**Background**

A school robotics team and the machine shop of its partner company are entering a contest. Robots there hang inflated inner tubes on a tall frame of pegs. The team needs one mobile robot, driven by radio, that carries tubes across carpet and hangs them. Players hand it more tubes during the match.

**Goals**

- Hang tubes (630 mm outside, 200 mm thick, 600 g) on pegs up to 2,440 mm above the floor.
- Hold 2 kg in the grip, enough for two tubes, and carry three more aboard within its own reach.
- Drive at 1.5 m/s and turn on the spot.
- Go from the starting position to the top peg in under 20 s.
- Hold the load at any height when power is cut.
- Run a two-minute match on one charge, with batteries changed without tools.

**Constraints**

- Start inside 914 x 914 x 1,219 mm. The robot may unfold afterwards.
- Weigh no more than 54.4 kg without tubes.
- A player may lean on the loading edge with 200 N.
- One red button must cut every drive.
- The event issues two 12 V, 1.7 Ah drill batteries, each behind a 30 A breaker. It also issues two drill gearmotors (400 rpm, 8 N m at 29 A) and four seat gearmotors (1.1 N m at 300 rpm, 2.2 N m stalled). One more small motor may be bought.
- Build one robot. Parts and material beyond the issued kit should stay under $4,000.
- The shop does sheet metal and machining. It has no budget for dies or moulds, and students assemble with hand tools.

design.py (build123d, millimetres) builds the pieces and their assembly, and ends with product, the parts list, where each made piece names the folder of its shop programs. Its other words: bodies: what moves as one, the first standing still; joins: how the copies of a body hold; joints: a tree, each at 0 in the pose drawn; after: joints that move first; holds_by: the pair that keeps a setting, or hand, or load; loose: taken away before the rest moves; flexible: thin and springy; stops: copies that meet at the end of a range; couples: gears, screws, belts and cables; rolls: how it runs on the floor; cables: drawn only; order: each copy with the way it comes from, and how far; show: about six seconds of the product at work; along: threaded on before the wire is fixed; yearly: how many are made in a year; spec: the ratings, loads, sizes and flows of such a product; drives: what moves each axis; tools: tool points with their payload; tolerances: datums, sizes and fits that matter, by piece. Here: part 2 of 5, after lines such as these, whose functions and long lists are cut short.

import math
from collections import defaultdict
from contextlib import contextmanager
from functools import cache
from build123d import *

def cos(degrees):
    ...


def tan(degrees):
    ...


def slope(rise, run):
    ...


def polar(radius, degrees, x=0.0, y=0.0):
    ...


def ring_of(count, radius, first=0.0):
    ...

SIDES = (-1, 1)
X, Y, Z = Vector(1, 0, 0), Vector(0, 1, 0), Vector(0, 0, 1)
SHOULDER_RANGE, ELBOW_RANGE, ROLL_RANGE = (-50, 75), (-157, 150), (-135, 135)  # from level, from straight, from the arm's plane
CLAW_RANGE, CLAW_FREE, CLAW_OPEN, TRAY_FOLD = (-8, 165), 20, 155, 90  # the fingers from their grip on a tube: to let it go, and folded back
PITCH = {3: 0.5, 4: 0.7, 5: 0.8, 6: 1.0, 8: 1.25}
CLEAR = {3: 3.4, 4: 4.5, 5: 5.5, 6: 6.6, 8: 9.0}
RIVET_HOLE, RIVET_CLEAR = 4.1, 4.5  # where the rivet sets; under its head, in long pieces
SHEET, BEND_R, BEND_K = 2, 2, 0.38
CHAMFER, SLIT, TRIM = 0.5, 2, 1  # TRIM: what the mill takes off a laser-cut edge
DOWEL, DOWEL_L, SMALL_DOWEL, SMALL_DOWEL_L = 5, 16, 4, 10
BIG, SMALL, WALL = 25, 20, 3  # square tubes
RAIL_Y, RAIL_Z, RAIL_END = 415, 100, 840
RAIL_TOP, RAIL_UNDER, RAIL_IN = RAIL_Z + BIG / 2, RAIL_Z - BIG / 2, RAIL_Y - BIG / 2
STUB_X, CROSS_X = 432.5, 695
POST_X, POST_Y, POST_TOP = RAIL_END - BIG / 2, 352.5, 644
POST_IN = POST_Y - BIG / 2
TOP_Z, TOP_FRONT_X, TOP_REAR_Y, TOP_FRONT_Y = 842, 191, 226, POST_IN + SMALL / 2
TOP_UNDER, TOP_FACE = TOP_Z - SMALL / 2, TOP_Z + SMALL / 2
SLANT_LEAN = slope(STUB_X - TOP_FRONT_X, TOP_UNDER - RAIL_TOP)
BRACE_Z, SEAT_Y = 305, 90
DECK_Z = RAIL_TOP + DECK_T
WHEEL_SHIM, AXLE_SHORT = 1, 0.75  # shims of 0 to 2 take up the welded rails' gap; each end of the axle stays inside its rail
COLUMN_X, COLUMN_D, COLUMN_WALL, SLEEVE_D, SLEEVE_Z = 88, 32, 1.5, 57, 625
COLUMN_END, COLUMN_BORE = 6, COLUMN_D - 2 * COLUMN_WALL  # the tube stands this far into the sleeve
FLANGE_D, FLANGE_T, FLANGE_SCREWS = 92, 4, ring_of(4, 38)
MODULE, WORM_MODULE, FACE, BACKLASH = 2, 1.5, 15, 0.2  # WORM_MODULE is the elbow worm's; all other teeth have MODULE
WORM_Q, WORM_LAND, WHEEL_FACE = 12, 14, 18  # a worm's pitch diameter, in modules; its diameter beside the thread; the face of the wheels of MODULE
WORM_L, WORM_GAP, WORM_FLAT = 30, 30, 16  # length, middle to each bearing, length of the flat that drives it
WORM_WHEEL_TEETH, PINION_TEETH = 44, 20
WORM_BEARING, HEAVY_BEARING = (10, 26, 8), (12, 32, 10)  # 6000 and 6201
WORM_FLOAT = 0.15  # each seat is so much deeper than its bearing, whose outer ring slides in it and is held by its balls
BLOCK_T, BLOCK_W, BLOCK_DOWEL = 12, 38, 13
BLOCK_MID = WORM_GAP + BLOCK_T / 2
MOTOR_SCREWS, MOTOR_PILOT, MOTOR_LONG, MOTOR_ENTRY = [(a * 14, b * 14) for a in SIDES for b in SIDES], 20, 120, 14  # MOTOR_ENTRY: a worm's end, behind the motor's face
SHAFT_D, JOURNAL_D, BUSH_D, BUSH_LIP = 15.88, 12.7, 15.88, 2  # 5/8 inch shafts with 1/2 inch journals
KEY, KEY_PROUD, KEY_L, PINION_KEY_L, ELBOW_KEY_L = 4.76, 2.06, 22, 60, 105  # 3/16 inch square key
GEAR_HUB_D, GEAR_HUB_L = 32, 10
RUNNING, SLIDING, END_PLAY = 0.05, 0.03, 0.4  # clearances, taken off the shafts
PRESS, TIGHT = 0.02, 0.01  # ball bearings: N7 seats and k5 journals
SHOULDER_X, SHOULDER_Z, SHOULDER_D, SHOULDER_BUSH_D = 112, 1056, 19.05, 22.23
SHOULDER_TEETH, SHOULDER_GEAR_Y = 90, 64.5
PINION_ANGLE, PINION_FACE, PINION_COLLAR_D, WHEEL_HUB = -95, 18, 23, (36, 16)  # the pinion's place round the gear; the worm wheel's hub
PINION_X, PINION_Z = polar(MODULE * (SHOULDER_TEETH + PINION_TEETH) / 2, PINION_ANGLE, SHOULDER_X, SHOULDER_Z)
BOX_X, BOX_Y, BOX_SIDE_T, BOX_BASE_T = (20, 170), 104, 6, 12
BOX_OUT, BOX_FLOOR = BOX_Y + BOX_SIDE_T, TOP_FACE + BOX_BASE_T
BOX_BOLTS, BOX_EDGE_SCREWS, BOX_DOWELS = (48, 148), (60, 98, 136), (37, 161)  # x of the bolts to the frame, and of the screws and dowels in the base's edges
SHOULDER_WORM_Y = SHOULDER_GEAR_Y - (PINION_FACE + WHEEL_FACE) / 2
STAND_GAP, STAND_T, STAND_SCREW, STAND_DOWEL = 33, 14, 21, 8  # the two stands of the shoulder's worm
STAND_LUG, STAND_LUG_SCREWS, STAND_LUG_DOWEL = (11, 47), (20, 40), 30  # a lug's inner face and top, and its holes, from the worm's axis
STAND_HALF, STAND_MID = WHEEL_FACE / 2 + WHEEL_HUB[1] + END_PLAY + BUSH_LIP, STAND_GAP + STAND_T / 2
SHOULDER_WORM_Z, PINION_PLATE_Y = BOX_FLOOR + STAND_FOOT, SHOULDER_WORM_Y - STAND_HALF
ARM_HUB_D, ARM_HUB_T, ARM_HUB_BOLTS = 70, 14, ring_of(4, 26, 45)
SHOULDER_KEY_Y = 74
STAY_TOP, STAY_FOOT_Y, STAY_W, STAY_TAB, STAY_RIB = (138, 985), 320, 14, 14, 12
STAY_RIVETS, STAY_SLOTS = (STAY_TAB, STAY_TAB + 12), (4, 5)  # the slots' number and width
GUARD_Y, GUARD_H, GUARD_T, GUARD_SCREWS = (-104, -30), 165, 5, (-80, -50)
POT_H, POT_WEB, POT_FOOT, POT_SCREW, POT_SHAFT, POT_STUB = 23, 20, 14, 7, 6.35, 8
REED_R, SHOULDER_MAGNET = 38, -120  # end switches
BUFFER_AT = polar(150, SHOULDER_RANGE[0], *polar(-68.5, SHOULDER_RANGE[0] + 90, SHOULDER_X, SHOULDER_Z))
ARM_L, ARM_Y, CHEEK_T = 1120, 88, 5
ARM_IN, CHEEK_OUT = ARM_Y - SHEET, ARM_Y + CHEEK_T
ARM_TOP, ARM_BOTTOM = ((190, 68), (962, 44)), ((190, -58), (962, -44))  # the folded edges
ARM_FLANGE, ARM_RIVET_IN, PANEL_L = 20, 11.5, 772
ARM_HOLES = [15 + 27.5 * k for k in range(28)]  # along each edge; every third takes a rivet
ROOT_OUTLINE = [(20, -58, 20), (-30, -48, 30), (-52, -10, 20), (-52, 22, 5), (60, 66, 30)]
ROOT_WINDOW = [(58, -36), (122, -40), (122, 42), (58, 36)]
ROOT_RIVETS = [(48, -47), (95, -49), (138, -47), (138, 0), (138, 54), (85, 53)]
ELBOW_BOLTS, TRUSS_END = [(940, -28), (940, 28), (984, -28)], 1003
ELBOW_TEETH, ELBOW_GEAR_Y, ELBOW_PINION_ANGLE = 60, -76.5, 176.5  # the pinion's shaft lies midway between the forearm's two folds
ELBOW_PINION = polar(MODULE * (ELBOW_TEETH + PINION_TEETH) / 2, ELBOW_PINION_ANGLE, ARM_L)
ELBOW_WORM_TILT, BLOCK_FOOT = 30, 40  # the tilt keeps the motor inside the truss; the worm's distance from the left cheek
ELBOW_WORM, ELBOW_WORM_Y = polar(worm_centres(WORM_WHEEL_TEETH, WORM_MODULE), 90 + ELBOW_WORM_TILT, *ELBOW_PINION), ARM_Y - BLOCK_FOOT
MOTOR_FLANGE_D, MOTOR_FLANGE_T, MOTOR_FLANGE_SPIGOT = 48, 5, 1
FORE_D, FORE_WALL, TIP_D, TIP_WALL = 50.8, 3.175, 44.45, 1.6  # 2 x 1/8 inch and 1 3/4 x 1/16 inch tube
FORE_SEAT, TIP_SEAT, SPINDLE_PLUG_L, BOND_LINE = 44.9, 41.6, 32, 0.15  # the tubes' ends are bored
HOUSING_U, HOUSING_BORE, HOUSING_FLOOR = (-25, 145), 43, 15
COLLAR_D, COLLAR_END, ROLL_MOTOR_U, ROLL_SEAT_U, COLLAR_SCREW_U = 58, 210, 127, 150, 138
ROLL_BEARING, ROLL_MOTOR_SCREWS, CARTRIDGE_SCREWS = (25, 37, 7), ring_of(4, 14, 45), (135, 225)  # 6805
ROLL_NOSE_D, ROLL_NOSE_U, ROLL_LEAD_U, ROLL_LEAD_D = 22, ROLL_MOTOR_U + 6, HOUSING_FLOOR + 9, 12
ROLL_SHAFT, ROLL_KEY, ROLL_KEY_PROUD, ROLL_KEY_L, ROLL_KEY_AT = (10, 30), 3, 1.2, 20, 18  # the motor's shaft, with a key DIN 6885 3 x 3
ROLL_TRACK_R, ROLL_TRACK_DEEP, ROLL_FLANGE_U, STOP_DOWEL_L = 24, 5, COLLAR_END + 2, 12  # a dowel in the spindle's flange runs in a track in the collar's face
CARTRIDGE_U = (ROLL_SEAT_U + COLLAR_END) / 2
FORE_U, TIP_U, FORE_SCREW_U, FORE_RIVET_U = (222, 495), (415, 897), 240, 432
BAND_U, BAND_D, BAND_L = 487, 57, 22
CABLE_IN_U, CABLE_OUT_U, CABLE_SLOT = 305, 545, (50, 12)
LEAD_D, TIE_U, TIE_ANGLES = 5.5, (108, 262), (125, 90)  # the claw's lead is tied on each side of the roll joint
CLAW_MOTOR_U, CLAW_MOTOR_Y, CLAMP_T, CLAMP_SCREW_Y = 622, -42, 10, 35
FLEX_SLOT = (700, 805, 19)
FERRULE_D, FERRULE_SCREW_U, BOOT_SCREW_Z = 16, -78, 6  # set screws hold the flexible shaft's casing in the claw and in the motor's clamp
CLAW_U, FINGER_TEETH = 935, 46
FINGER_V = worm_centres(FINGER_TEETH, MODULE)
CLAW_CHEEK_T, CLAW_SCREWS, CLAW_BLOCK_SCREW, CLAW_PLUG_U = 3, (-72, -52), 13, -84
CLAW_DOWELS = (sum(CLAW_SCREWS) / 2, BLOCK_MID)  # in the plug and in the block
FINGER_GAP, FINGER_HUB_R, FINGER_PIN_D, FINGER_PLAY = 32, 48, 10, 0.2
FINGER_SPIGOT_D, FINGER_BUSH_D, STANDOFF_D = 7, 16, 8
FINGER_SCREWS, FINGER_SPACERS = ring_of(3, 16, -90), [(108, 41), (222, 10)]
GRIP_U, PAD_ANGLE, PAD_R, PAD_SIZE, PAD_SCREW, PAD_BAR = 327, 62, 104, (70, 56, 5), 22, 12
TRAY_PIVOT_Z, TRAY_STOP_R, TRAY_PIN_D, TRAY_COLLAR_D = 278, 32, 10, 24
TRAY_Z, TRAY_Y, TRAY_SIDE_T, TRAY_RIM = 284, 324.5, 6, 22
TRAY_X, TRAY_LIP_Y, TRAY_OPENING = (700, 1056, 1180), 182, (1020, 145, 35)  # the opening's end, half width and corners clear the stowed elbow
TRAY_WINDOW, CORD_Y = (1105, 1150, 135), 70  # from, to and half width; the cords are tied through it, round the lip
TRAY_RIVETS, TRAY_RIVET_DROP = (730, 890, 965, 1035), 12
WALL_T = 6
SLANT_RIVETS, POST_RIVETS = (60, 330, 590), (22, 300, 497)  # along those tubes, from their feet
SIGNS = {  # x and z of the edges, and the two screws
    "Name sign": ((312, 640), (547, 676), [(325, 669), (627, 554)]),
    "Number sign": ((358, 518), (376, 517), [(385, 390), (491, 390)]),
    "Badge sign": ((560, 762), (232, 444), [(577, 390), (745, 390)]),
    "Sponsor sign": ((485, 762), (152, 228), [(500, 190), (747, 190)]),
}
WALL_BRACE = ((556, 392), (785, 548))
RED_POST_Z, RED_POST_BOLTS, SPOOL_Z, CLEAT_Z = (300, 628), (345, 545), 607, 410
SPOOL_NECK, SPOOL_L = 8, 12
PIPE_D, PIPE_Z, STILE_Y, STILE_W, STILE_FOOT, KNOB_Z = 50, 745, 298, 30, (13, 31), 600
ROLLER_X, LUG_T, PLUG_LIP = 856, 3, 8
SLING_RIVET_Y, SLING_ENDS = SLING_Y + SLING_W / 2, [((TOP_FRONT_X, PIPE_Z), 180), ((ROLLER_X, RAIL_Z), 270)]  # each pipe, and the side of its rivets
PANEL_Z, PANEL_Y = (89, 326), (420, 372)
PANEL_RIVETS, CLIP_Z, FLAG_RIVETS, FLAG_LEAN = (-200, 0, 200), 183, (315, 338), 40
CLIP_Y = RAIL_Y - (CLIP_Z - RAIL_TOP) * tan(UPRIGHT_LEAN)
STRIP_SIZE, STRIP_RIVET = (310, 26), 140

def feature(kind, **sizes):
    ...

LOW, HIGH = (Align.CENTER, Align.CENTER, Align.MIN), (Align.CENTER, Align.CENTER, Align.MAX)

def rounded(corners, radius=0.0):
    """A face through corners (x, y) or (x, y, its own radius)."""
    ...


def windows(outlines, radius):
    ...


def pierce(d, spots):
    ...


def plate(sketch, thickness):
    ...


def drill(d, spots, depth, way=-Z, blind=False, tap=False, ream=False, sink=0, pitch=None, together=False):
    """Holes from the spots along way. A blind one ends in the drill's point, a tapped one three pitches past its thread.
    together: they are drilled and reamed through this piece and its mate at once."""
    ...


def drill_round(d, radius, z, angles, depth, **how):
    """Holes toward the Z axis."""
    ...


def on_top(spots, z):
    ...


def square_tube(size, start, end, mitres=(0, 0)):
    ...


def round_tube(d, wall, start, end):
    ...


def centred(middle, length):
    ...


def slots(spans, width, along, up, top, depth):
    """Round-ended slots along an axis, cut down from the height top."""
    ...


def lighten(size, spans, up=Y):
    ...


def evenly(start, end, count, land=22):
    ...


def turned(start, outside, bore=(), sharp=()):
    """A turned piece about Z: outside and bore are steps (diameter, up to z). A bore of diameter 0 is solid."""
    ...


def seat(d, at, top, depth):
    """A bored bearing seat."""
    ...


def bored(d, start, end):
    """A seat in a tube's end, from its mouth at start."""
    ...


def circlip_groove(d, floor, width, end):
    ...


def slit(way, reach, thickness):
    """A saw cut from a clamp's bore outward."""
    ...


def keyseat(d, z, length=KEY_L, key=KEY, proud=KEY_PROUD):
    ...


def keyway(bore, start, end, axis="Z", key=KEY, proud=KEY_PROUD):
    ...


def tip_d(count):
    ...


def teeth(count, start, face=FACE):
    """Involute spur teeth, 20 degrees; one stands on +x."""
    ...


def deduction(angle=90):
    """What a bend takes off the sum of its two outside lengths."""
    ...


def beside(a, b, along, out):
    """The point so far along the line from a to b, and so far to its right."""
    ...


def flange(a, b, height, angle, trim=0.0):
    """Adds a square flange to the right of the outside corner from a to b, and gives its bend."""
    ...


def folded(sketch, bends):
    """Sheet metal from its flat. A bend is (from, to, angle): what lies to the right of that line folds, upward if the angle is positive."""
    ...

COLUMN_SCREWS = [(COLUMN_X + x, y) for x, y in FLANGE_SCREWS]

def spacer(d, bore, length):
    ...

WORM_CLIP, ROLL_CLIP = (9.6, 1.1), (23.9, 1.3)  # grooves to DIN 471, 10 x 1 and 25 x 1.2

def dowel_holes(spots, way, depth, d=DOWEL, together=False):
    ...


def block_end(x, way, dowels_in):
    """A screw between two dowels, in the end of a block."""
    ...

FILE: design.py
def make_elbow_bridge():
    """Ties the two cheeks together, and shares the worm's thrust between them."""
    with BuildPart() as bridge:
        with BuildSketch() as outline:
            with Locations((-ELBOW_WORM_Y, 0)):
                RectangleRounded(2 * ARM_IN, BLOCK_W, 1)
        plate(outline.sketch, BLOCK_T)
        seat(WORM_BEARING[1], (0, 0), BLOCK_T, WORM_BEARING[2] + MOTOR_FLANGE_SPIGOT)
        drill(22, [(0, 0, BLOCK_T)], BLOCK_T)  # the worm's thread goes through
        drill(CLEAR[4], on_top(MOTOR_SCREWS, BLOCK_T), BLOCK_T)
        for s in SIDES:
            block_end(s * ARM_IN - ELBOW_WORM_Y, -s * X, DOWEL_L - CHEEK_T - SHEET)
    return bridge.part


def make_motor_flange():
    """Centres the elbow's motor, and shuts the thrust bearing in."""
    with BuildPart() as ring:
        turned(0, [(MOTOR_FLANGE_D, MOTOR_FLANGE_T), (WORM_BEARING[1] - RUNNING, MOTOR_FLANGE_T + MOTOR_FLANGE_SPIGOT)], [(MOTOR_PILOT, MOTOR_FLANGE_T + MOTOR_FLANGE_SPIGOT)])
        drill(CLEAR[4], on_top(MOTOR_SCREWS, MOTOR_FLANGE_T), MOTOR_FLANGE_T)
    return ring.part


def hub_gear(count, bore=SHAFT_D, face=FACE, hub=GEAR_HUB_L):
    """A keyed spur gear, its teeth centred on z = 0."""
    end = face / 2 + hub
    turned(-face / 2, [(tip_d(count), face / 2), (GEAR_HUB_D, end)], [(bore, end)], sharp=(tip_d(count),))
    teeth(count, -face / 2, face)
    keyway(bore, -face / 2, end)


def key_screw(face=FACE, bore=SHAFT_D, hub_d=GEAR_HUB_D):
    """A set screw over a gear's key."""
    drill_round(5, hub_d / 2, (face + GEAR_HUB_L) / 2, [0], (hub_d - bore) / 2 + 1, tap=True)


def make_pinion():
    with BuildPart() as pinion:
        hub_gear(PINION_TEETH)
        key_screw()
    return pinion.part


def cross_shaft(inside, start, end, keys):
    """A keyed shaft whose shoulders lie between the flanges of two bushes."""
    shoulder = inside - BUSH_LIP - END_PLAY
    turned(start, [(JOURNAL_D - RUNNING, -shoulder), (SHAFT_D - SLIDING, shoulder), (JOURNAL_D - RUNNING, end)])
    for z, length in keys:
        keyseat(SHAFT_D, z, length)


def shaft_ends(d, start, end):
    """The cap's screw in one end; the potentiometer's shaft and its set screw in the other."""
    drill(6, [(0, 0, start)], 13, Z, blind=True, tap=True)
    drill(POT_SHAFT + 0.05, [(0, 0, end)], 11, blind=True)
    drill_round(3, d / 2, end - POT_STUB / 2, [0], d / 2 - 1, tap=True)


# ======================================================================== Shoulder
HUB_OFFSET = GEAR_HUB_L / 2  # from a gear's teeth to the middle of its key
PINION_STACK = (PINION_PLATE_Y + BUSH_LIP + END_PLAY, SHOULDER_GEAR_Y + PINION_FACE / 2 + GEAR_HUB_L)  # worm wheel and pinion, on one key
STAND_SCREWS = [(PINION_X + a * STAND_MID, SHOULDER_WORM_Y + b * STAND_SCREW) for a in SIDES for b in SIDES]
STAND_DOWELS = [(PINION_X + a * STAND_MID, SHOULDER_WORM_Y - a * STAND_DOWEL) for a in SIDES]
STAND_HEADS = (11, 6.5)  # counterbores in the base
LUG_SCREWS, LUG_DOWELS = ([(PINION_X + a * STAND_MID, SHOULDER_WORM_Z + up) for a in SIDES for up in heights] for heights in (STAND_LUG_SCREWS, [STAND_LUG_DOWEL]))
BOX_CLIP = (PINION_X - 27, SHOULDER_WORM_Z + STAND_LUG_DOWEL)
SHOULDER_REEDS = [polar(REED_R, end + SHOULDER_MAGNET, SHOULDER_X, SHOULDER_Z) for end in SHOULDER_RANGE]
POT_DROP = POT_WEB + POT_FOOT - SHEET


def make_gearbox_base():
    """Its two milled edges square and space the sides."""
    with BuildPart() as base:
        with BuildSketch() as outline:
            add(rounded([(BOX_X[0], -BOX_Y - TRIM), (BOX_X[1], -BOX_Y - TRIM), (BOX_X[1], BOX_Y + TRIM), (BOX_X[0], BOX_Y + TRIM)], TRIM))
            pierce(COLUMN_BORE, [(COLUMN_X, 0)])
            windows([[(x, s * y) for x, y in ((76, 58), (128, 58), (128, 78), (76, 78))] for s in SIDES], 7)
        plate(outline.sketch, BOX_BASE_T)
        for s in SIDES:
            split(bisect_by=Plane((0, s * BOX_Y, 0), z_dir=-s * Y))
        feature("edges", half=BOX_Y, span=BOX_X, thickness=BOX_BASE_T)
        with Locations(*STAND_SCREWS):
            Cylinder(STAND_HEADS[0] / 2, STAND_HEADS[1], align=LOW, mode=Mode.SUBTRACT)
        feature("counterbores", d=STAND_HEADS[0], depth=STAND_HEADS[1], spots=STAND_SCREWS)
        drill(CLEAR[6], on_top([*STAND_SCREWS, *[(x, s * SEAT_Y) for x in BOX_BOLTS for s in SIDES]], BOX_BASE_T), BOX_BASE_T)
        drill(DOWEL, on_top(STAND_DOWELS, BOX_BASE_T), BOX_BASE_T, ream=True)
        drill(5, on_top(COLUMN_SCREWS, 0), BOX_BASE_T, Z, tap=True)
        for s in SIDES:
            drill(5, [(x, s * BOX_Y, BOX_BASE_T / 2) for x in BOX_EDGE_SCREWS], 12, -s * Y, blind=True, tap=True)
            dowel_holes([(x, s * BOX_Y, BOX_BASE_T / 2) for x in BOX_DOWELS], -s * Y, DOWEL_L - BOX_SIDE_T, together=True)
        drill(4, [(BOX_X[0], y, BOX_BASE_T / 2) for y in GUARD_SCREWS], 9, X, blind=True, tap=True)
    return base.part


def make_gearbox_side():
    """One piece serves both sides; once its dowel holes are reamed, each copy keeps to its edge of the base."""
    with BuildPart() as side:
        with BuildSketch() as outline:
            add(rounded([(28, TOP_FACE, 3), (BOX_X[1], TOP_FACE, 3), (BOX_X[1], 905, 20), (152, 1082, 14), (66, 1082, 14)]))
            windows([[(54, 876), (140, 876), (101, 928)], [(45, 890), (85, 944), (63, 1004)], [(121, 944), (156, 912), (151, 976)], [(78, 1010), (103, 964), (128, 1010)]], 4)
        plate(outline.sketch, BOX_SIDE_T)
        holes = lambda d, spots, **how: drill(d, on_top(spots, BOX_SIDE_T), BOX_SIDE_T, **how)
        holes(SHOULDER_BUSH_D, [(SHOULDER_X, SHOULDER_Z), (PINION_X, PINION_Z)], ream=True)
        holes(DOWEL, [(x, TOP_FACE + BOX_BASE_T / 2) for x in BOX_DOWELS], ream=True, together=True)
        holes(CLEAR[5], [(x, TOP_FACE + BOX_BASE_T / 2) for x in BOX_EDGE_SCREWS])
        holes(5, [(STAY_TOP[0], STAY_TOP[1] + STAY_TAB)], tap=True)
        holes(6, [BUFFER_AT], tap=True)
        holes(8, SHOULDER_REEDS, tap=True)
        holes(4, [(SHOULDER_X + s * POT_SCREW, SHOULDER_Z - POT_DROP) for s in SIDES], tap=True)
    return side.part


def make_pinion_plate():
    """Carries the pinion shaft's inner bush, close beside the worm wheel"""
    half = [(STAND_GAP + STAND_T, SHOULDER_WORM_Z + STAND_LUG_SCREWS[0] - 7, 3), (STAND_GAP + STAND_T, SHOULDER_WORM_Z + STAND_LUG[1], 3), (12, PINION_Z + 20, 20)]
    with BuildPart() as bridge:
        with BuildSketch() as outline:
            add(rounded([(PINION_X + x, z, r) for x, z, r in half] + [(PINION_X - x, z, r) for x, z, r in half[::-1]]))
        plate(outline.sketch, BOX_SIDE_T)
        holes = lambda d, spots, **how: drill(d, on_top(spots, BOX_SIDE_T), BOX_SIDE_T, **how)
        holes(SHOULDER_BUSH_D, [(PINION_X, PINION_Z)], ream=True)
        holes(DOWEL, LUG_DOWELS, ream=True)
        holes(CLEAR[5], LUG_SCREWS)
        holes(4, [BOX_CLIP], tap=True)
    return bridge.part


def make_shoulder_pinion_shaft():
    with BuildPart() as shaft:
        turned(PINION_PLATE_Y - BOX_SIDE_T, [(SHOULDER_D - RUNNING, PINION_STACK[1]), (PINION_COLLAR_D, BOX_Y - BUSH_LIP - END_PLAY), (SHOULDER_D - RUNNING, BOX_OUT)])
        keyseat(SHOULDER_D, sum(PINION_STACK) / 2, PINION_KEY_L)
    return shaft.part


def make_shoulder_pinion():
    with BuildPart() as pinion:
        hub_gear(PINION_TEETH, SHOULDER_D, PINION_FACE)
    return pinion.part


def make_shoulder_shaft():
    start, end = -BOX_OUT - END_PLAY, BOX_OUT + POT_STUB
    with BuildPart() as shaft:
        turned(start, [(SHOULDER_D - RUNNING, end)])
        for s in SIDES:
            keyseat(SHOULDER_D, s * SHOULDER_KEY_Y)
        shaft_ends(SHOULDER_D, start, end)
    return shaft.part


def make_shoulder_gear():
    with BuildPart() as gear:
        with BuildSketch() as outline:
            Circle(tip_d(SHOULDER_TEETH) / 2)
            pierce(36, ring_of(6, 57))
        plate(outline.sketch, FACE)
        drill(SHOULDER_D, [(0, 0, 0)], FACE, Z, ream=True, sink=SHOULDER_D + 2 * CHAMFER)
        drill(CLEAR[6], on_top(ARM_HUB_BOLTS, FACE), FACE)
        teeth(SHOULDER_TEETH, 0)
        keyway(SHOULDER_D, 0, FACE)
    return gear.part


def make_arm_hub():
    with BuildPart() as hub:
        turned(0, [(ARM_HUB_D, ARM_HUB_T)], [(SHOULDER_D, ARM_HUB_T)])
        keyway(SHOULDER_D, 0, ARM_HUB_T)
        drill(CLEAR[6], on_top(ARM_HUB_BOLTS, ARM_HUB_T), ARM_HUB_T)
        drill_round(6, ARM_HUB_D / 2, ARM_HUB_T / 2, [0], (ARM_HUB_D - SHOULDER_D) / 2 + 1, tap=True)
    return hub.part


def make_thrust_spacer():
    return spacer(28, SHOULDER_D + 0.15, BOX_Y - BUSH_LIP - END_PLAY - CHEEK_OUT)


def make_shaft_cap():
    return spacer(32, CLEAR[6], 5)


def make_pot_bracket():
    with BuildPart() as bracket:
        with BuildSketch() as flat:
            add(rounded([(-13, 4), (13, 4), (13, POT_H - 4), (-13, POT_H - 4)]))
            bends = [flange((-13, 0), (13, 0), POT_FOOT + 7, -90), flange((13, POT_H), (-13, POT_H), POT_WEB + 12, 90)]
            pierce(CLEAR[4], [(s * POT_SCREW, deduction() - POT_FOOT) for s in SIDES])
            pierce(9.7, [(0, POT_H + POT_WEB - deduction())])
        folded(flat.sketch, bends)
    return bracket.part


STAY_SLOPE = slope(STAY_TOP[1] - TOP_FACE, STAY_FOOT_Y - BOX_OUT)


def stay(side):
    """An angle, as the arm's weight presses on it."""
    length, skew, half = (STAY_FOOT_Y - BOX_OUT) / cos(STAY_SLOPE), side * (TOP_FRONT_X - STAY_TOP[0]), STAY_W / 2
    upper, lower = deduction(90 - STAY_SLOPE), deduction(STAY_SLOPE)
    holes = [(0, upper - STAY_TAB), *[(skew, length + step - lower) for step in STAY_RIVETS]]
    spine = [(0, holes[0][1] - 8, 3), (0, 14, 10), (skew, length - 14, 10), (skew, holes[-1][1] + 8, 3)]
    edge = [(x - side * half, y) for x, y, _ in spine[1:3]][::-side]
    with BuildPart() as strip:
        with BuildSketch() as flat:
            add(rounded([(x + half, y, r) for x, y, r in spine] + [(x - half, y, r) for x, y, r in spine[::-1]]))
            rib = flange(*(beside(*edge, along, BEND_R + SHEET) for along in (0, math.dist(*edge))), STAY_RIB, -90, 10)
            middle = [spot[:2] for spot in spine[1:3]]
            for a, b in evenly(30, math.dist(*middle) - 30, STAY_SLOTS[0]):
                SlotCenterPoint(beside(*middle, (a + b) / 2, 0), beside(*middle, b - STAY_SLOTS[1] / 2, 0), STAY_SLOTS[1], mode=Mode.SUBTRACT)
            pierce(CLEAR[5], holes[:1])
            pierce(RIVET_HOLE, holes[1:])
        folded(flat.sketch, [rib, ((-half, upper / 2), (half, upper / 2), 90 - STAY_SLOPE), ((skew + half, length - lower / 2), (skew - half, length - lower / 2), STAY_SLOPE)])
    return strip.part


def make_left_stay():
    return stay(1)


def make_right_stay():
    return stay(-1)


def make_gearbox_guard():
    with BuildPart() as guard:
        with BuildSketch() as outline:
            add(rounded([(GUARD_Y[0], 0), (GUARD_Y[1], 0), (GUARD_Y[1], GUARD_H), (GUARD_Y[0], GUARD_H)], 4))
            pierce(CLEAR[4], [(y, BOX_BASE_T / 2) for y in GUARD_SCREWS])
        plate(outline.sketch, GUARD_T)
    return guard.part


# ======================================================================== Upper arm
def root_holes():
    """What a truss side and its root cheek share."""
    windows([ROOT_WINDOW], 8)
    pierce(SHOULDER_D + 0.25, [(0, 0)])
    windows([[(0, -2.7), (12.2, -2.7), (12.2, 2.7), (0, 2.7)]], 0.5)  # lets the keys through
    pierce(CLEAR[6], ARM_HUB_BOLTS)


def by_the_worm(along, above):
    """A point so far along the elbow's worm from its middle, and so far above it."""
    return polar(above, 90 + ELBOW_WORM_TILT, *polar(along, ELBOW_WORM_TILT, *ELBOW_WORM))


BRIDGE_SCREW, BLOCK_SCREW = (by_the_worm(s * BLOCK_MID, 0) for s in SIDES)
BRIDGE_DOWELS, BLOCK_DOWELS = ([by_the_worm(s * BLOCK_MID, t * BLOCK_DOWEL) for t in SIDES] for s in SIDES)


def truss_side(fold):
    edges = [ARM_BOTTOM, ARM_TOP[::-1]]
    horn = [(TRUSS_END, 44, 3), (TRUSS_END, -36, 4), (1142, -46, 6), (1130, -98, 6)]
    with BuildPart() as side:
        with BuildSketch() as flat:
            add(rounded([*ROOT_OUTLINE, *ARM_TOP, *horn, *ARM_BOTTOM[::-1]]))
            for a, b in edges:  # reliefs at the ends of the flanges
                for along in (-3, math.dist(a, b)):
                    windows([[beside(a, b, along + step, out) for step, out in ((0, 5), (0, -7), (3, -7), (3, 5))]], 1.5)
            bends = [flange(a, b, ARM_FLANGE, fold) for a, b in edges]
            for (a, b), way in ((ARM_BOTTOM, 1), (ARM_TOP, -1)):
                pierce(RIVET_HOLE, [beside(a, b, along, way * (ARM_RIVET_IN - deduction())) for along in ARM_HOLES])
            root_holes()
            pierce(RIVET_HOLE, ROOT_RIVETS)
            pierce(CLEAR[5], ELBOW_BOLTS + BRIDGE_DOWELS)
            pierce(CLEAR[6], [BRIDGE_SCREW])
            windows([[(152, -38), (212, -38), (250, 2), (205, 42), (152, 44)], [(228, 52), (325, 49), (272, 14)], [(236, -42), (315, -41), (274, -8)],
                     [(296, 2), (345, 42), (420, 40), (452, 2), (412, -36), (340, -37)], [(445, 44), (515, 42), (480, 10)], [(442, -38), (515, -37), (480, -8)],
                     [(505, 1), (545, 32), (628, 30), (628, -30), (545, -31)], [(645, 30), (790, 27), (820, 2), (775, -27), (645, -30)],
                     [(822, 32), (880, 31), (852, 8)], [(815, -31), (880, -30), (850, -6)], [(878, 0), (905, 17), (985, 11), (985, -12), (905, -17)]], 5)
        folded(flat.sketch, bends)
    return side.part


def make_left_truss_side():
    return truss_side(90)


def make_right_truss_side():
    return truss_side(-90)


def make_truss_panel():
    """The back and the belly of the arm. Their cut-outs draw a figure that holds a tube."""
    both = lambda corners: [[(x, s * y) for x, y in corners] for s in SIDES]
    with BuildPart() as panel:
        with BuildSketch() as outline:
            half = [(0, ARM_Y, 2), (PANEL_L, ARM_Y, 2), (PANEL_L, 58, 3), (742, 26, 15)]
            add(rounded(half + [(x, -y, r) for x, y, r in half[::-1]]))
            pierce(RIVET_CLEAR, [(x, s * (ARM_Y - ARM_RIVET_IN)) for x in ARM_HOLES for s in SIDES])
            windows([[(14, -56), (36, -56), (36, 56), (14, 56)], *both([(70, 7), (70, 58), (172, 58), (160, 7)])], 6)  # plinth and legs
            pierce(48, [(238, 0)])  # the tube's hole
            windows(both([(272, 60), (312, 60), (312, 44), (300, 26)]) + both([(182, 62), (206, 62), (178, 34)]), 3)
            with BuildSketch(mode=Mode.PRIVATE) as smile:
                SlotArc(Edge.make_three_point_arc((338, -32), (320, 0), (338, 32)), 7)
            add(smile.sketch, mode=Mode.SUBTRACT)
            with Locations((375, -20), (375, 20)):
                SlotOverall(26, 18, mode=Mode.SUBTRACT)  # eyes
            windows(both([(402, 48), (432, 16), (434, 58), (410, 60)]) + both([(446, 12), (480, 30), (480, 60), (446, 58)]) + [[(462, 0), (500, -20), (500, 20)]], 4)  # rays
            pierce(116, [(575, 0)])
            with Locations(*[(692, y) for y in (-44, 0, 44)]):
                SlotOverall(52, 24, mode=Mode.SUBTRACT)
        plate(outline.sketch, SHEET)
    return panel.part


def make_root_cheek():
    with BuildPart() as cheek:
        with BuildSketch() as outline:
            add(rounded([*ROOT_OUTLINE, (148, 67, 6), (148, ARM_BOTTOM[0][1], 6)]))
            root_holes()
            pierce(6.1, [polar(REED_R, SHOULDER_MAGNET)])
        plate(outline.sketch, CHEEK_T)
        drill(RIVET_HOLE, on_top(ROOT_RIVETS, CHEEK_T), CHEEK_T)
    return cheek.part


ELBOW_REEDS = [polar(REED_R, end, ARM_L) for end in ELBOW_RANGE]
ELBOW_CLIP = (ARM_L - 48, -14)


def elbow_plate(lobe):
    """What the two cheeks share."""
    with BuildSketch() as outline:
        add(rounded([(927, -42, 6), (ARM_L + 42, -42, 42), (ARM_L + 42, 42, 42), *lobe, (927, 42, 6)]))
        windows([[(940, -15), (980, -12), (980, 11), (940, 15)], [(1004, -28), (1062, -28), (1052, -12), (1022, -12), (1018, 24), (1006, 24)]], 4)
        pierce(CLEAR[5], ELBOW_BOLTS)
    plate(outline.sketch, CHEEK_T)
    drill(BUSH_D, on_top([(ARM_L, 0), ELBOW_PINION], CHEEK_T), CHEEK_T, ream=True)
    drill(DOWEL, on_top(BRIDGE_DOWELS, CHEEK_T), CHEEK_T, ream=True, together=True)
    drill(CLEAR[6], on_top([BRIDGE_SCREW], CHEEK_T), CHEEK_T)


def make_elbow_cheek():
    with BuildPart() as cheek:
        elbow_plate([])
        drill(8, on_top(ELBOW_REEDS, CHEEK_T), CHEEK_T, tap=True)
    return cheek.part


def make_worm_cheek():
    """The left one, with a lobe for the worm's front block"""
    with BuildPart() as cheek:
        elbow_plate([(1072, 42, 8), (*by_the_worm(BLOCK_MID + 9, 21), 6), (*by_the_worm(BLOCK_MID - 9, 21), 6), (1006, 42, 8)])
        drill(DOWEL, on_top(BLOCK_DOWELS, CHEEK_T), CHEEK_T, ream=True, together=True)
        drill(CLEAR[6], on_top([BLOCK_SCREW], CHEEK_T), CHEEK_T)
        drill(4, on_top([ELBOW_CLIP, *[(ARM_L + s * POT_SCREW, -POT_DROP) for s in SIDES]], CHEEK_T), CHEEK_T, tap=True)
    return cheek.part


ELBOW_PINION_KEYS = [ELBOW_GEAR_Y + HUB_OFFSET, ELBOW_WORM_Y - HUB_OFFSET]
ELBOW_KEY_Y = (ELBOW_GEAR_Y - FACE / 2 + FORE_D / 2) / 2  # one key runs through gear and housing


def make_elbow_pinion_shaft():
    with BuildPart() as shaft:
        cross_shaft(ARM_Y, -CHEEK_OUT, CHEEK_OUT, [(y, KEY_L) for y in ELBOW_PINION_KEYS])
    return shaft.part


def make_elbow_shaft():
    start, end = -CHEEK_OUT - 2 * END_PLAY, CHEEK_OUT + POT_STUB
    with BuildPart() as shaft:
        cross_shaft(ARM_Y, start, end, [(ELBOW_KEY_Y, ELBOW_KEY_L)])
        shaft_ends(JOURNAL_D, start, end)
    return shaft.part


def make_elbow_gear():
    with BuildPart() as gear:
        hub_gear(ELBOW_TEETH, hub=-ELBOW_GEAR_Y - FACE / 2 - FORE_D / 2)
        key_screw()
        drill(22, on_top(ring_of(6, REED_R, 30), -FACE / 2), FACE, Z)
        drill(6.1, [(REED_R, 0, -FACE / 2)], 3, Z, blind=True)  # for the magnet
    return gear.part


# ======================================================================== Forearm
QUARTERS = (45, 135, 225, 315)


def make_roll_housing():
    with BuildPart() as housing:
        turned(HOUSING_U[0], [(FORE_D, HOUSING_U[1])], [(0, HOUSING_FLOOR), (HOUSING_BORE, HOUSING_U[1])])
        drill_round(SHAFT_D, FORE_D / 2, 0, [90], FORE_D, ream=True)
        keyway(SHAFT_D, -FORE_D / 2, FORE_D / 2, "Y")
        drill(6, [(0, 0, HOUSING_U[0])], -HOUSING_U[0] - 5, Z, tap=True)
        drill_round(CLEAR[4], FORE_D / 2, COLLAR_SCREW_U, QUARTERS, 6)
        drill_round(ROLL_LEAD_D, FORE_D / 2, ROLL_LEAD_U, [90], 6)  # the motor's lead
    return housing.part


def make_roll_collar():
    with BuildPart() as collar:
        turned(ROLL_MOTOR_U, [(HOUSING_BORE - RUNNING, HOUSING_U[1]), (COLLAR_D, COLLAR_END)], [(22.1, ROLL_MOTOR_U + 5), (34.5, ROLL_SEAT_U), (ROLL_BEARING[1], COLLAR_END)])
        drill(CLEAR[3], on_top(ROLL_MOTOR_SCREWS, ROLL_MOTOR_U), 5, Z)
        drill_round(4, HOUSING_BORE / 2, COLLAR_SCREW_U, QUARTERS, 5.5, tap=True)
        drill_round(6, COLLAR_D / 2, CARTRIDGE_U, CARTRIDGE_SCREWS, 11.5, tap=True)
        with BuildSketch(Plane.XY.offset(COLLAR_END)) as track:  # its ends are the roll's stops
            SlotArc(Edge.make_three_point_arc(*(polar(ROLL_TRACK_R, a) for a in (ROLL_RANGE[0] + 0.4, 0, ROLL_RANGE[1] - 0.4))), DOWEL + 0.4)
        extrude(amount=-ROLL_TRACK_DEEP, mode=Mode.SUBTRACT)
        feature("track", wire=track.sketch.wire(), top=COLLAR_END, depth=ROLL_TRACK_DEEP)
    return collar.part


def make_roll_spindle():
    plug, end = FORE_SEAT - RUNNING, FORE_U[0] + SPINDLE_PLUG_L
    with BuildPart() as spindle:
        turned(ROLL_NOSE_U, [(ROLL_NOSE_D, ROLL_SEAT_U - 4), (ROLL_BEARING[0] + TIGHT, COLLAR_END), (28.5, ROLL_FLANGE_U), (COLLAR_D, FORE_U[0]), (plug, end)], [(ROLL_SHAFT[0], COLLAR_END + 8), (28, end)])
        circlip_groove(ROLL_BEARING[0], *ROLL_CLIP, ROLL_SEAT_U)
        keyway(ROLL_SHAFT[0], ROLL_NOSE_U, COLLAR_END + 8, key=ROLL_KEY, proud=ROLL_KEY_PROUD)
        dowel_holes([(ROLL_TRACK_R, 0, ROLL_FLANGE_U)], Z, STOP_DOWEL_L / 2)
        drill_round(5, plug / 2, FORE_SCREW_U, QUARTERS, 9.5, tap=True)
    return spindle.part


def make_bearing_spacer():
    length = COLLAR_END - ROLL_SEAT_U - 2 * ROLL_BEARING[2]
    with BuildPart() as ring:
        turned(-length / 2, [(ROLL_BEARING[1] - 0.1, length / 2)], [(32, length / 2)])
        drill_round(6.1, ROLL_BEARING[1] / 2, 0, CARTRIDGE_SCREWS, 3.5)
    return ring.part


def make_forearm_tube():
    with BuildPart() as tube:
        round_tube(FORE_D, FORE_WALL, *FORE_U)
        bored(FORE_SEAT, FORE_U[0], FORE_U[0] + SPINDLE_PLUG_L + 1)
        bored(TIP_D + 2 * BOND_LINE, FORE_U[1], TIP_U[0] - 1)
        drill_round(CLEAR[5], FORE_D / 2, FORE_SCREW_U, QUARTERS, 5)
        drill_round(RIVET_HOLE, FORE_D / 2, FORE_RIVET_U, QUARTERS, 5)
        drill_round(RIVET_HOLE, FORE_D / 2, BAND_U, [0, 180], 5)
        slots([centred(CABLE_IN_U, CABLE_SLOT[0])], CABLE_SLOT[1], Z, Y, FORE_D / 2, 5)
    return tube.part


def make_forearm_tip():
    with BuildPart() as tube:
        round_tube(TIP_D, TIP_WALL, *TIP_U)
        bored(TIP_SEAT, TIP_U[1], CLAW_U + CLAW_PLUG_U - 1)
        drill_round(RIVET_HOLE, TIP_D / 2, FORE_RIVET_U, QUARTERS, 3)
        drill_round(RIVET_HOLE, TIP_D / 2, BAND_U, [0, 180], 3)
        for u in CLAW_SCREWS:
            drill_round(CLEAR[5], TIP_D / 2, CLAW_U + u, [90, 270], 3)
        drill_round(CLEAR[4], TIP_D / 2, CLAW_U + CLAW_DOWELS[0], [90, 270], 3)
        drill_round(CLEAR[4], TIP_D / 2, CLAW_U + FERRULE_SCREW_U, [0], 3)
        slots([centred(CABLE_OUT_U, CABLE_SLOT[0])], CABLE_SLOT[1], Z, -Y, TIP_D / 2, 4)
        slots([FLEX_SLOT[:2]], FLEX_SLOT[2], Z, -Y, TIP_D / 2, 5)
    return tube.part

def make_forearm_band():
    with BuildPart() as band:
        turned(BAND_U - BAND_L / 2, [(BAND_D, BAND_U + BAND_L / 2)], [(FORE_D + 0.2, FORE_U[1]), (TIP_D + 0.25, BAND_U + BAND_L / 2)])
        drill_round(RIVET_HOLE, BAND_D / 2, BAND_U, [0, 180], 4)
    return band.part


# ======================================================================== Claw
def make_claw_motor_clamp():
    far = CLAW_MOTOR_Y - 21
    with BuildPart() as clamp:
        with BuildSketch() as outline:
            half = [(21, far, 4), (21, -38, 10), (31, -18, 20), (31, 18, 20), (12, 26, 6.5), (12, CLAMP_SCREW_Y + 6, 2)]
            add(rounded(half + [(-x, y, r) for x, y, r in half[::-1]]))
        plate(outline.sketch, CLAMP_T)
        seat(TIP_D, (0, 0), CLAMP_T, CLAMP_T)
        slit(Y, CLAMP_SCREW_Y + 6, CLAMP_T)
        drill(MOTOR_PILOT, [(0, CLAW_MOTOR_Y, CLAMP_T)], CLAMP_T)
        drill(CLEAR[4], [(x, CLAW_MOTOR_Y + y, CLAMP_T) for x, y in MOTOR_SCREWS], CLAMP_T)
        drill(CLEAR[4], [(-12, CLAMP_SCREW_Y, CLAMP_T / 2)], 11, X)
        drill(4, [(12, CLAMP_SCREW_Y, CLAMP_T / 2)], 11, -X, tap=True)
        drill(4, [(21, CLAW_MOTOR_Y, BOOT_SCREW_Z)], 12, -X, tap=True)  # locks the flexible shaft's boot
    return clamp.part


def make_claw_plug():
    d, end = TIP_SEAT - RUNNING, -WORM_GAP
    with BuildPart() as plug:
        turned(CLAW_PLUG_U, [(d, TIP_U[1] - CLAW_U), (36, end)], [(FERRULE_D, end - WORM_BEARING[2] - WORM_FLOAT), (WORM_BEARING[1], end)])
        for u in CLAW_SCREWS:
            drill_round(5, d / 2, u, [90, 270], 14, tap=True)
        drill_round(SMALL_DOWEL, d / 2, CLAW_DOWELS[0], [90, 270], 14, ream=True)
        drill_round(4, d / 2, FERRULE_SCREW_U, [0], 14, tap=True)
    return plug.part


def make_claw_block():
    with BuildPart() as block:
        with BuildSketch() as outline:
            RectangleRounded(36, TIP_D, 1)
        plate(outline.sketch, BLOCK_T)
        seat(WORM_BEARING[1], (0, 0), BLOCK_T, WORM_BEARING[2] + WORM_FLOAT)
        drill(MOTOR_PILOT, [(0, 0, BLOCK_T)], BLOCK_T)
        for s in SIDES:
            drill(4, [(a * CLAW_BLOCK_SCREW, s * TIP_D / 2, BLOCK_T / 2) for a in SIDES], 8.5, -s * Y, blind=True, tap=True)
            drill(SMALL_DOWEL, [(0, s * TIP_D / 2, BLOCK_T / 2)], (TIP_D - MOTOR_PILOT) / 2 + 1, -s * Y, ream=True)
    return block.part


CLAW_BLOCK_SCREWS = [(BLOCK_MID, s * CLAW_BLOCK_SCREW) for s in SIDES]


def make_claw_cheek():
    half = [(CLAW_PLUG_U, 15, 5), (-34, 19, 10), (-12, FINGER_V + 13, 13), (12, FINGER_V + 13, 13), (43, 19, 5)]
    with BuildPart() as cheek:
        with BuildSketch() as outline:
            add(rounded(half + [(x, -y, r) for x, y, r in half[::-1]]))
            SlotOverall(36, 20, mode=Mode.SUBTRACT)  # to grease the worm
            pierce(CLEAR[5], [(u, 0) for u in CLAW_SCREWS])
            pierce(CLEAR[4], CLAW_BLOCK_SCREWS)
        plate(outline.sketch, CLAW_CHEEK_T)
        drill(FINGER_SPIGOT_D, [(0, s * FINGER_V, CLAW_CHEEK_T) for s in SIDES], CLAW_CHEEK_T, ream=True)
        drill(SMALL_DOWEL, [(u, 0, CLAW_CHEEK_T) for u in CLAW_DOWELS], CLAW_CHEEK_T, ream=True)
    return cheek.part


def make_worm_cover():
    half = [(-21, 9), (-29, 16), (-29, 34), (43, 34), (43, 6)]
    with BuildPart() as cover:
        with BuildSketch() as outline:
            add(rounded([*half, (35, 0), *[(x, -y) for x, y in half[::-1]]], 3))
            pierce(CLEAR[4], CLAW_BLOCK_SCREWS)
        plate(outline.sketch, SHEET)
    return cover.part


def make_finger_bush():
    """Centres a finger plate on the pin, and keeps the wheel in the worm's plane."""
    end = TIP_D / 2 - FINGER_PLAY
    with BuildPart() as bush:
        turned(WHEEL_FACE / 2, [(22, FINGER_GAP / 2), (FINGER_BUSH_D, end)], [(FINGER_PIN_D, end)])
    return bush.part


FINGER_PIN_END = TIP_D / 2 + CLAW_CHEEK_T - 0.3


def make_finger_pin():
    """Its spigots lie in reamed holes in the cheeks."""
    spigot = FINGER_SPIGOT_D - SLIDING
    with BuildPart() as pin:
        turned(-FINGER_PIN_END, [(spigot, -TIP_D / 2), (FINGER_PIN_D - 0.08, TIP_D / 2), (spigot, FINGER_PIN_END)])
        for s in SIDES:
            drill(5, [(0, 0, s * FINGER_PIN_END)], 13, -s * Z, blind=True, tap=True)
    return pin.part


def pad_spot(along, out):
    """A point so far along the pad's seat, and so far behind it."""
    return polar(along, PAD_ANGLE - 90, *polar(PAD_R + out, PAD_ANGLE, GRIP_U, -FINGER_V))


PAD_SCREWS = [pad_spot(s * PAD_SCREW, PAD_BAR / 2) for s in SIDES]


def make_finger_plate():
    """Two bays, each for one tube."""
    inner = [(20, -40), (64, -27, 10), (92, 22, 55), (182, 22, 55), (203, -8, 8), (236, -8, 8), (268, 40, 70), (*pad_spot(-46, 0), 25), (*pad_spot(37, 0), 4)]
    outer = [(*pad_spot(37, 19), 8), (*pad_spot(-45, 22), 50), (254, 61, 60), (226, 30, 20), (192, 57, 45), (95, 62, 80), (0, FINGER_HUB_R - 1)]
    with BuildPart() as finger:
        with BuildSketch() as outline:
            Circle(FINGER_HUB_R)
            add(rounded(inner + outer))
            pierce(FINGER_BUSH_D + 0.1, [(0, 0)])
            pierce(CLEAR[4], FINGER_SCREWS + FINGER_SPACERS + PAD_SCREWS)
            pierce(20, [(56, 22)])
            pierce(14, [(84, 34), (134, 41), (160, 40), (186, 34)])
            pierce(9, [(246, 30), (266, 46), (290, 56), (315, 61)])
        plate(outline.sketch, SHEET)
    return finger.part


def make_pad_bar():
    half = PAD_SCREW + 9
    with BuildPart() as bar:
        Box(2 * half, PAD_BAR, FINGER_GAP)
        feature("saw", axis="X", section={"type": "rect", "w": PAD_BAR, "h": FINGER_GAP}, start=-half, end=half, mitres=(0, 0))
        for s in SIDES:
            drill(4, [(a * PAD_SCREW, 0, s * FINGER_GAP / 2) for a in SIDES], 10, -s * Z, blind=True, tap=True)
    return bar.part


def make_finger_pad():
    with BuildPart() as pad:
        with BuildSketch() as outline:
            RectangleRounded(*PAD_SIZE[:2], 10)
        plate(outline.sketch, PAD_SIZE[2])
    return pad.part


# ======================================================================== Tray
def make_tray_floor():
    corners = [(TRAY_X[0], -TRAY_Y), (TRAY_X[1], -TRAY_Y), (TRAY_X[2], -TRAY_LIP_Y), (TRAY_X[2], TRAY_LIP_Y), (TRAY_X[1], TRAY_Y), (TRAY_X[0], TRAY_Y)]
    edges, inset = list(zip(corners, corners[1:])), BEND_R + SHEET
    turns = [0, *((Vector(b) - Vector(a)).get_angle(Vector(d) - Vector(c)) for (a, b), (c, d) in zip(edges, edges[1:])), 0]
    floor = [beside(a, b, inset * tan(turn / 2), -inset) for (a, b), turn in zip(edges, turns)] + [(TRAY_X[0], TRAY_Y - inset)]
    reach, half, corner = TRAY_OPENING
    with BuildPart() as tray:
        with BuildSketch() as flat:
            add(rounded([*floor, (TRAY_X[0], half, 15), (reach, half, corner), (reach, -half, corner), (TRAY_X[0], -half, 15)]))
            bends = [flange(a, b, TRAY_RIM, -90, 4) for a, b in edges]
            pierce(RIVET_HOLE, [(x, s * (TRAY_Y + TRAY_RIVET_DROP - deduction())) for x in TRAY_RIVETS for s in SIDES])
            windows([[(x, s * TRAY_WINDOW[2]) for x, s in zip(TRAY_WINDOW[:2] + TRAY_WINDOW[1::-1], (-1, -1, 1, 1))]], 20)
        folded(flat.sketch, bends)
    return tray.part


def make_tray_side():
    low, high = TRAY_Z - TRAY_RIM, TRAY_Z + 1
    with BuildPart() as side:
        with BuildSketch() as outline:
            add(rounded([(TRAY_X[0], low, 4), (783, low, 5), (803, 232, 20), (842, 232, 8), (846, low + 2, 5), (TRAY_X[1], low + 2, 4), (TRAY_X[1], high + 4, 4),
                         (838, 378, 8), (815, 378, 8), (808, 298, 8), (784, 296, 8), (772, high, 8), (TRAY_X[0], high, 4)]))
            windows([[(842, high - 2), (1018, high - 2), (842, 356)]], 4)
            with BuildSketch(mode=Mode.PRIVATE) as travel:  # the stop pin's slot ends the fold both ways
                SlotArc(Edge.make_three_point_arc(*(polar(TRAY_STOP_R, a, POST_X, TRAY_PIVOT_Z) for a in (270.3 - TRAY_FOLD, 225, 269.7))), TRAY_PIN_D + 0.4)
            add(travel.sketch, mode=Mode.SUBTRACT)
        plate(outline.sketch, TRAY_SIDE_T)
        drill(TRAY_PIN_D, [(POST_X, TRAY_PIVOT_Z, TRAY_SIDE_T)], TRAY_SIDE_T, ream=True)
        drill(RIVET_CLEAR, [(x, TRAY_Z - TRAY_RIVET_DROP, TRAY_SIDE_T) for x in TRAY_RIVETS], TRAY_SIDE_T)
    return side.part


def make_tray_pin():
    """Its collar bears on the post at z = 0."""
    collar = POST_IN - TRAY_Y - TRAY_SIDE_T - 0.5
    with BuildPart() as pin:
        turned(-collar - TRAY_SIDE_T, [(TRAY_PIN_D - 0.1, -collar), (TRAY_COLLAR_D, 0), (8, BIG + 13)])
        feature("thread", d=8, pitch=PITCH[8], start=BIG - 3, end=BIG + 13)
        drill_round(4, TRAY_COLLAR_D / 2, -collar / 2, [0], TRAY_COLLAR_D)  # a bar holds it while the nut is tightened
    return pin.part


# ======================================================================== Walls, signs and backrest
def on_slant(along):
    return polar(along, 90 + SLANT_LEAN, STUB_X, RAIL_TOP)


WALL_RIVETS = [on_slant(along) for along in SLANT_RIVETS] + [(POST_X, RAIL_TOP + along) for along in POST_RIVETS]


def make_lattice_wall():
    rear = lambda z: (STUB_X - 9 - (z - RAIL_TOP) * tan(SLANT_LEAN), z)
    room = TRAY_COLLAR_D / 2 + 2
    front, notch = RAIL_END - 2, (TRAY_PIVOT_Z - TRAY_STOP_R - room, TRAY_PIVOT_Z + room)
    with BuildPart() as wall:
        with BuildSketch() as outline:
            add(rounded([rear(123), (front, 123), (front, notch[0]), (POST_X - room, notch[0]), (POST_X - room, notch[1]), (front, notch[1]), (front, 628), (650, 684, 40), rear(702)], 5))
            windows([[(286, 662), (422, 660), (322, 565)], [(452, 658), (526, 565), (354, 565)], [(484, 660), (626, 657), (556, 570)], [(656, 652), (688, 565), (590, 565)],
                     [(332, 538), (502, 538), (378, 408)], [(528, 522), (528, 404), (410, 404)], [(560, 538), (692, 538), (560, 418)], [(714, 524), (714, 404), (584, 404)],
                     [(388, 376), (512, 376), (432, 246)], [(540, 368), (540, 242), (464, 242)], [(570, 376), (742, 376), (570, 256)], [(786, 372), (786, 242), (602, 242)]], 8)
            pierce(76, [(742, 592)])
            pierce(68, [(768, 480)])
        plate(outline.sketch, WALL_T)
        drill(RIVET_CLEAR, on_top(WALL_RIVETS, WALL_T), WALL_T)
        drill(3, on_top([*WALL_BRACE, *(spot for sign in SIGNS.values() for spot in sign[2])], WALL_T), WALL_T, tap=True)
    return wall.part


def sign(name):
    (x0, x1), (z0, z1), screws = SIGNS[name]
    with BuildPart() as board:
        with BuildSketch() as outline:
            add(rounded([(x0, z0), (x1, z0), (x1, z1), (x0, z1)], 2))
            pierce(CLEAR[3], screws)
        plate(outline.sketch, SHEET)
    return board.part


def make_name_sign():
    return sign("Name sign")


def make_number_sign():
    return sign("Number sign")


def make_badge_sign():
    return sign("Badge sign")


def make_sponsor_sign():
    return sign("Sponsor sign")


def make_wall_brace():
    with BuildPart() as brace:
        with BuildSketch() as outline:
            SlotArc(Edge.make_line(*WALL_BRACE), 22)
            pierce(CLEAR[3], WALL_BRACE)
        plate(outline.sketch, SHEET)
    return brace.part


def make_cord_post():
    with BuildPart() as post:
        square_tube(BIG, *RED_POST_Z)
        lighten(BIG, [(RED_POST_Z[0] + 12, CLEAT_Z - 32), (CLEAT_Z + 34, SPOOL_Z - 28)])
        drill(CLEAR[5], [(z, 0, BIG / 2) for z in RED_POST_BOLTS], BIG)
        drill(3, [(SPOOL_Z, -BIG / 2, 0)], WALL, Y, tap=True)
    return post.part


def make_cord_cleat():
    with BuildPart() as cleat:
        with BuildSketch() as outline:
            add(rounded([(-24, 0), (24, 0), (24, 4), (0, 36, 6), (-24, 4)]))
            pierce(9, [(0, 18)])
        plate(outline.sketch, FLANGE_T)
    return cleat.part


def make_cord_spool():
    with BuildPart() as spool:
        turned(0, [(22, SPOOL_NECK), (42, SPOOL_L)], [(CLEAR[3], SPOOL_L)])
    return spool.part


def make_backrest_stile():
    half, height = STILE_W / 2, TOP_UNDER - DECK_Z
    with BuildPart() as stile:
        with BuildSketch() as flat:
            add(rounded([(-half, 4), (half, 4), (half, height - 4), (-half, height - 4)]))
            bends = [flange((-half, 0), (half, 0), STILE_FOOT[1] + 9, 90), flange((half, height), (-half, height), STILE_FOOT[1] + 9, 90)]
            pierce(RIVET_HOLE, [(0, y) for step in STILE_FOOT for y in (deduction() - step, height + step - deduction())])
            pierce(CLEAR[8], [(0, z - DECK_Z) for z in (PIPE_Z, KNOB_Z)])
        folded(flat.sketch, bends)
    return stile.part


PIPE_HALF, ROLLER_HALF = STILE_Y - SHEET, POST_IN - LUG_T


def sling_pipe(half):
    with BuildPart() as pipe:
        round_tube(PIPE_D, WALL, PLUG_LIP - half, half - PLUG_LIP)
        for s in SIDES:
            drill_round(RIVET_HOLE, PIPE_D / 2, s * SLING_RIVET_Y, [0], WALL + 1)
    return pipe.part


def make_backrest_pipe():
    return sling_pipe(PIPE_HALF)


def make_front_bar():
    return sling_pipe(ROLLER_HALF)


def make_pipe_plug():
    with BuildPart() as plug:
        turned(-PLUG_LIP - 12, [(PIPE_D - 2 * WALL - 0.2, -PLUG_LIP), (PIPE_D, 0)])
        drill(8, [(0, 0, 0)], PLUG_LIP + 12, tap=True)
    return plug.part


def make_rear_panel():
    half = [(PANEL_Y[0], PANEL_Z[0]), (PANEL_Y[0], 135), (PANEL_Y[1], PANEL_Z[1])]
    with BuildPart() as panel:
        with BuildSketch() as outline:
            add(rounded(half + [(-y, z) for y, z in half[::-1]], 5))
            pierce(RIVET_CLEAR, [*[(y, z) for y in PANEL_RIVETS for z in (RAIL_Z, BRACE_Z)], *[(s * CLIP_Y, CLIP_Z) for s in SIDES], *[(y, BRACE_Z) for y in FLAG_RIVETS]])
        plate(outline.sketch, SHEET)
    return panel.part


def make_panel_clip():
    with BuildPart() as clip:
        with BuildSketch() as outline:
            RectangleRounded(32, 18, 3)
            pierce(RIVET_HOLE, [(0, 0)])
        plate(outline.sketch, SHEET)
    return clip.part


def make_top_strip():
    with BuildPart() as strip:
        with BuildSketch() as outline:
            with Locations((0, -5)):
                RectangleRounded(*STRIP_SIZE, 2)
            pierce(RIVET_CLEAR, [(s * STRIP_RIVET, 0) for s in SIDES])
        plate(outline.sketch, SHEET)
    return strip.part


def on_stick(along, across):
    return polar(across, FLAG_LEAN, *polar(along, 90 + FLAG_LEAN, FLAG_RIVETS[1], BRACE_Z))


def make_flag_stick():
    with BuildPart() as stick:
        with BuildSketch() as outline:
            SlotArc(Edge.make_line(*[(y, BRACE_Z) for y in FLAG_RIVETS]), 16)
            add(rounded([on_stick(0, -4), on_stick(0, 4), on_stick(112, 4), on_stick(112, -4)], 2))
            pierce(RIVET_HOLE, [(y, BRACE_Z) for y in FLAG_RIVETS])
        plate(outline.sketch, SHEET)
    return stick.part


def make_flag():
    with BuildPart() as flag:
        with BuildSketch() as outline:
            add(rounded([on_stick(18, -4), on_stick(18, 66), on_stick(110, 66), on_stick(110, -4)], 2))
        plate(outline.sketch, 0.5)
    return flag.part


# ======================================================================== Standard parts
CAP_HEADS = {3: (5.5, 2.5), 4: (7, 3), 5: (8.5, 4), 6: (10, 5)}  # ISO 4762: head, key
BUTTON_HEADS = {3: (5.7, 2), 4: (7.6, 2.5), 5: (9.5, 3), 6: (10.5, 4), 8: (14, 5)}  # ISO 7380: head, key
LOCK_NUTS = {3: (5.5, 2.4, 4), 5: (8, 4.7, 6.2), 6: (10, 5.2, 7), 8: (13, 6.8, 9.2)}  # ISO 10511: across flats, hexagon, height
WASHERS = {5: (5.3, 20, 1.2), 6: (6.4, 18, 1.6), 8: (8.4, 24, 2)}  # penny and ISO 7093: wide enough to bear on a square tube's side walls
THICK_WASHER = (6.4, 17, 3)  # DIN 7349: it spans the axle's hole in the rail
RIVET_LENGTHS = {4: 8, 5: 10, 6: 10, 7: 12, 8: 12, 9: 14}  # by grip


def spun(section):
    revolve(Plane.XZ * rounded(section), Axis.Z)


def hexagon(across, low, high, mode=Mode.ADD):
    extrude(Pos(0, 0, low) * rounded(ring_of(6, across / 2 / cos(30))), amount=high - low, dir=Z, mode=mode)


def block(size, at=(0, 0, 0), radius=0.0, mode=Mode.ADD):
    """A box that stands on the point at, with round upright edges."""
    extrude(Pos(at) * rounded([(s * size[0] / 2, t * size[1] / 2) for s, t in ((-1, -1), (1, -1), (1, 1), (-1, 1))], radius), amount=size[2], dir=Z, mode=mode)


def posts(d, height, spots, mode=Mode.ADD):
    with Locations(*spots):
        Cylinder(d / 2, height, align=LOW, mode=mode)


def shank(d, length):
    return [(0, -length), (d / 2 - 0.5, -length), (d / 2, 0.5 - length)]


def make_cap_screw(d, length):
    head, key = CAP_HEADS[d]
    with BuildPart() as screw:
        spun([*shank(d, length), (d / 2, 0), (head / 2, 0), (head / 2, 0.9 * d), (head / 2 - 0.1 * d, d), (0, d)])
        hexagon(key, 0.45 * d, d, Mode.SUBTRACT)
    return screw.part


def make_button_screw(d, length):
    head, key = BUTTON_HEADS[d]
    with BuildPart() as screw:
        spun([*shank(d, length), (d / 2, 0), (head / 2, 0), (head / 2, 0.33 * d, 0.35 * d), (0.4 * d, 0.55 * d), (0, 0.55 * d)])
        hexagon(key, 0.2 * d, d, Mode.SUBTRACT)
    return screw.part


def make_set_screw(d, length):
    with BuildPart() as screw:
        spun([*shank(d, length), (d / 2, 0), (0, 0)])
        hexagon(d / 2, -0.4 * d, 0, Mode.SUBTRACT)
    return screw.part


def make_lock_nut(d):
    across, flats, height = LOCK_NUTS[d]
    with BuildPart() as nut:
        hexagon(across, 0, flats)
        spun([(0, flats), (0.47 * across, flats), (0.4 * across, height), (0, height)])
        posts(d, height, [(0, 0, 0)], Mode.SUBTRACT)
    return nut.part


def thin_nut(d, across, height):
    with BuildPart() as nut:
        hexagon(across, 0, height)
        posts(d, height, [(0, 0, 0)], Mode.SUBTRACT)
    return nut.part


def make_reed_nut():
    return thin_nut(8, 13, 4)


def sleeve(bore, d, length, start=0.0):
    with BuildPart() as ring:
        spun([(bore / 2, start), (d / 2, start), (d / 2, start + length), (bore / 2, start + length)])
    return ring.part


def make_wide_washer(d):
    return sleeve(*WASHERS[d])


def make_thick_washer():
    return sleeve(*THICK_WASHER)


def make_wheel_shim():
    return sleeve(13, 19, WHEEL_SHIM)


def make_dowel(d, length):
    with BuildPart() as dowel:
        spun([(0, 0), (0.4 * d, 0), (d / 2, 0.1 * d), (d / 2, length - 0.1 * d), (0.4 * d, length), (0, length)])
    return dowel.part


TIE_REACH = (FORE_D + LEAD_D) / 2
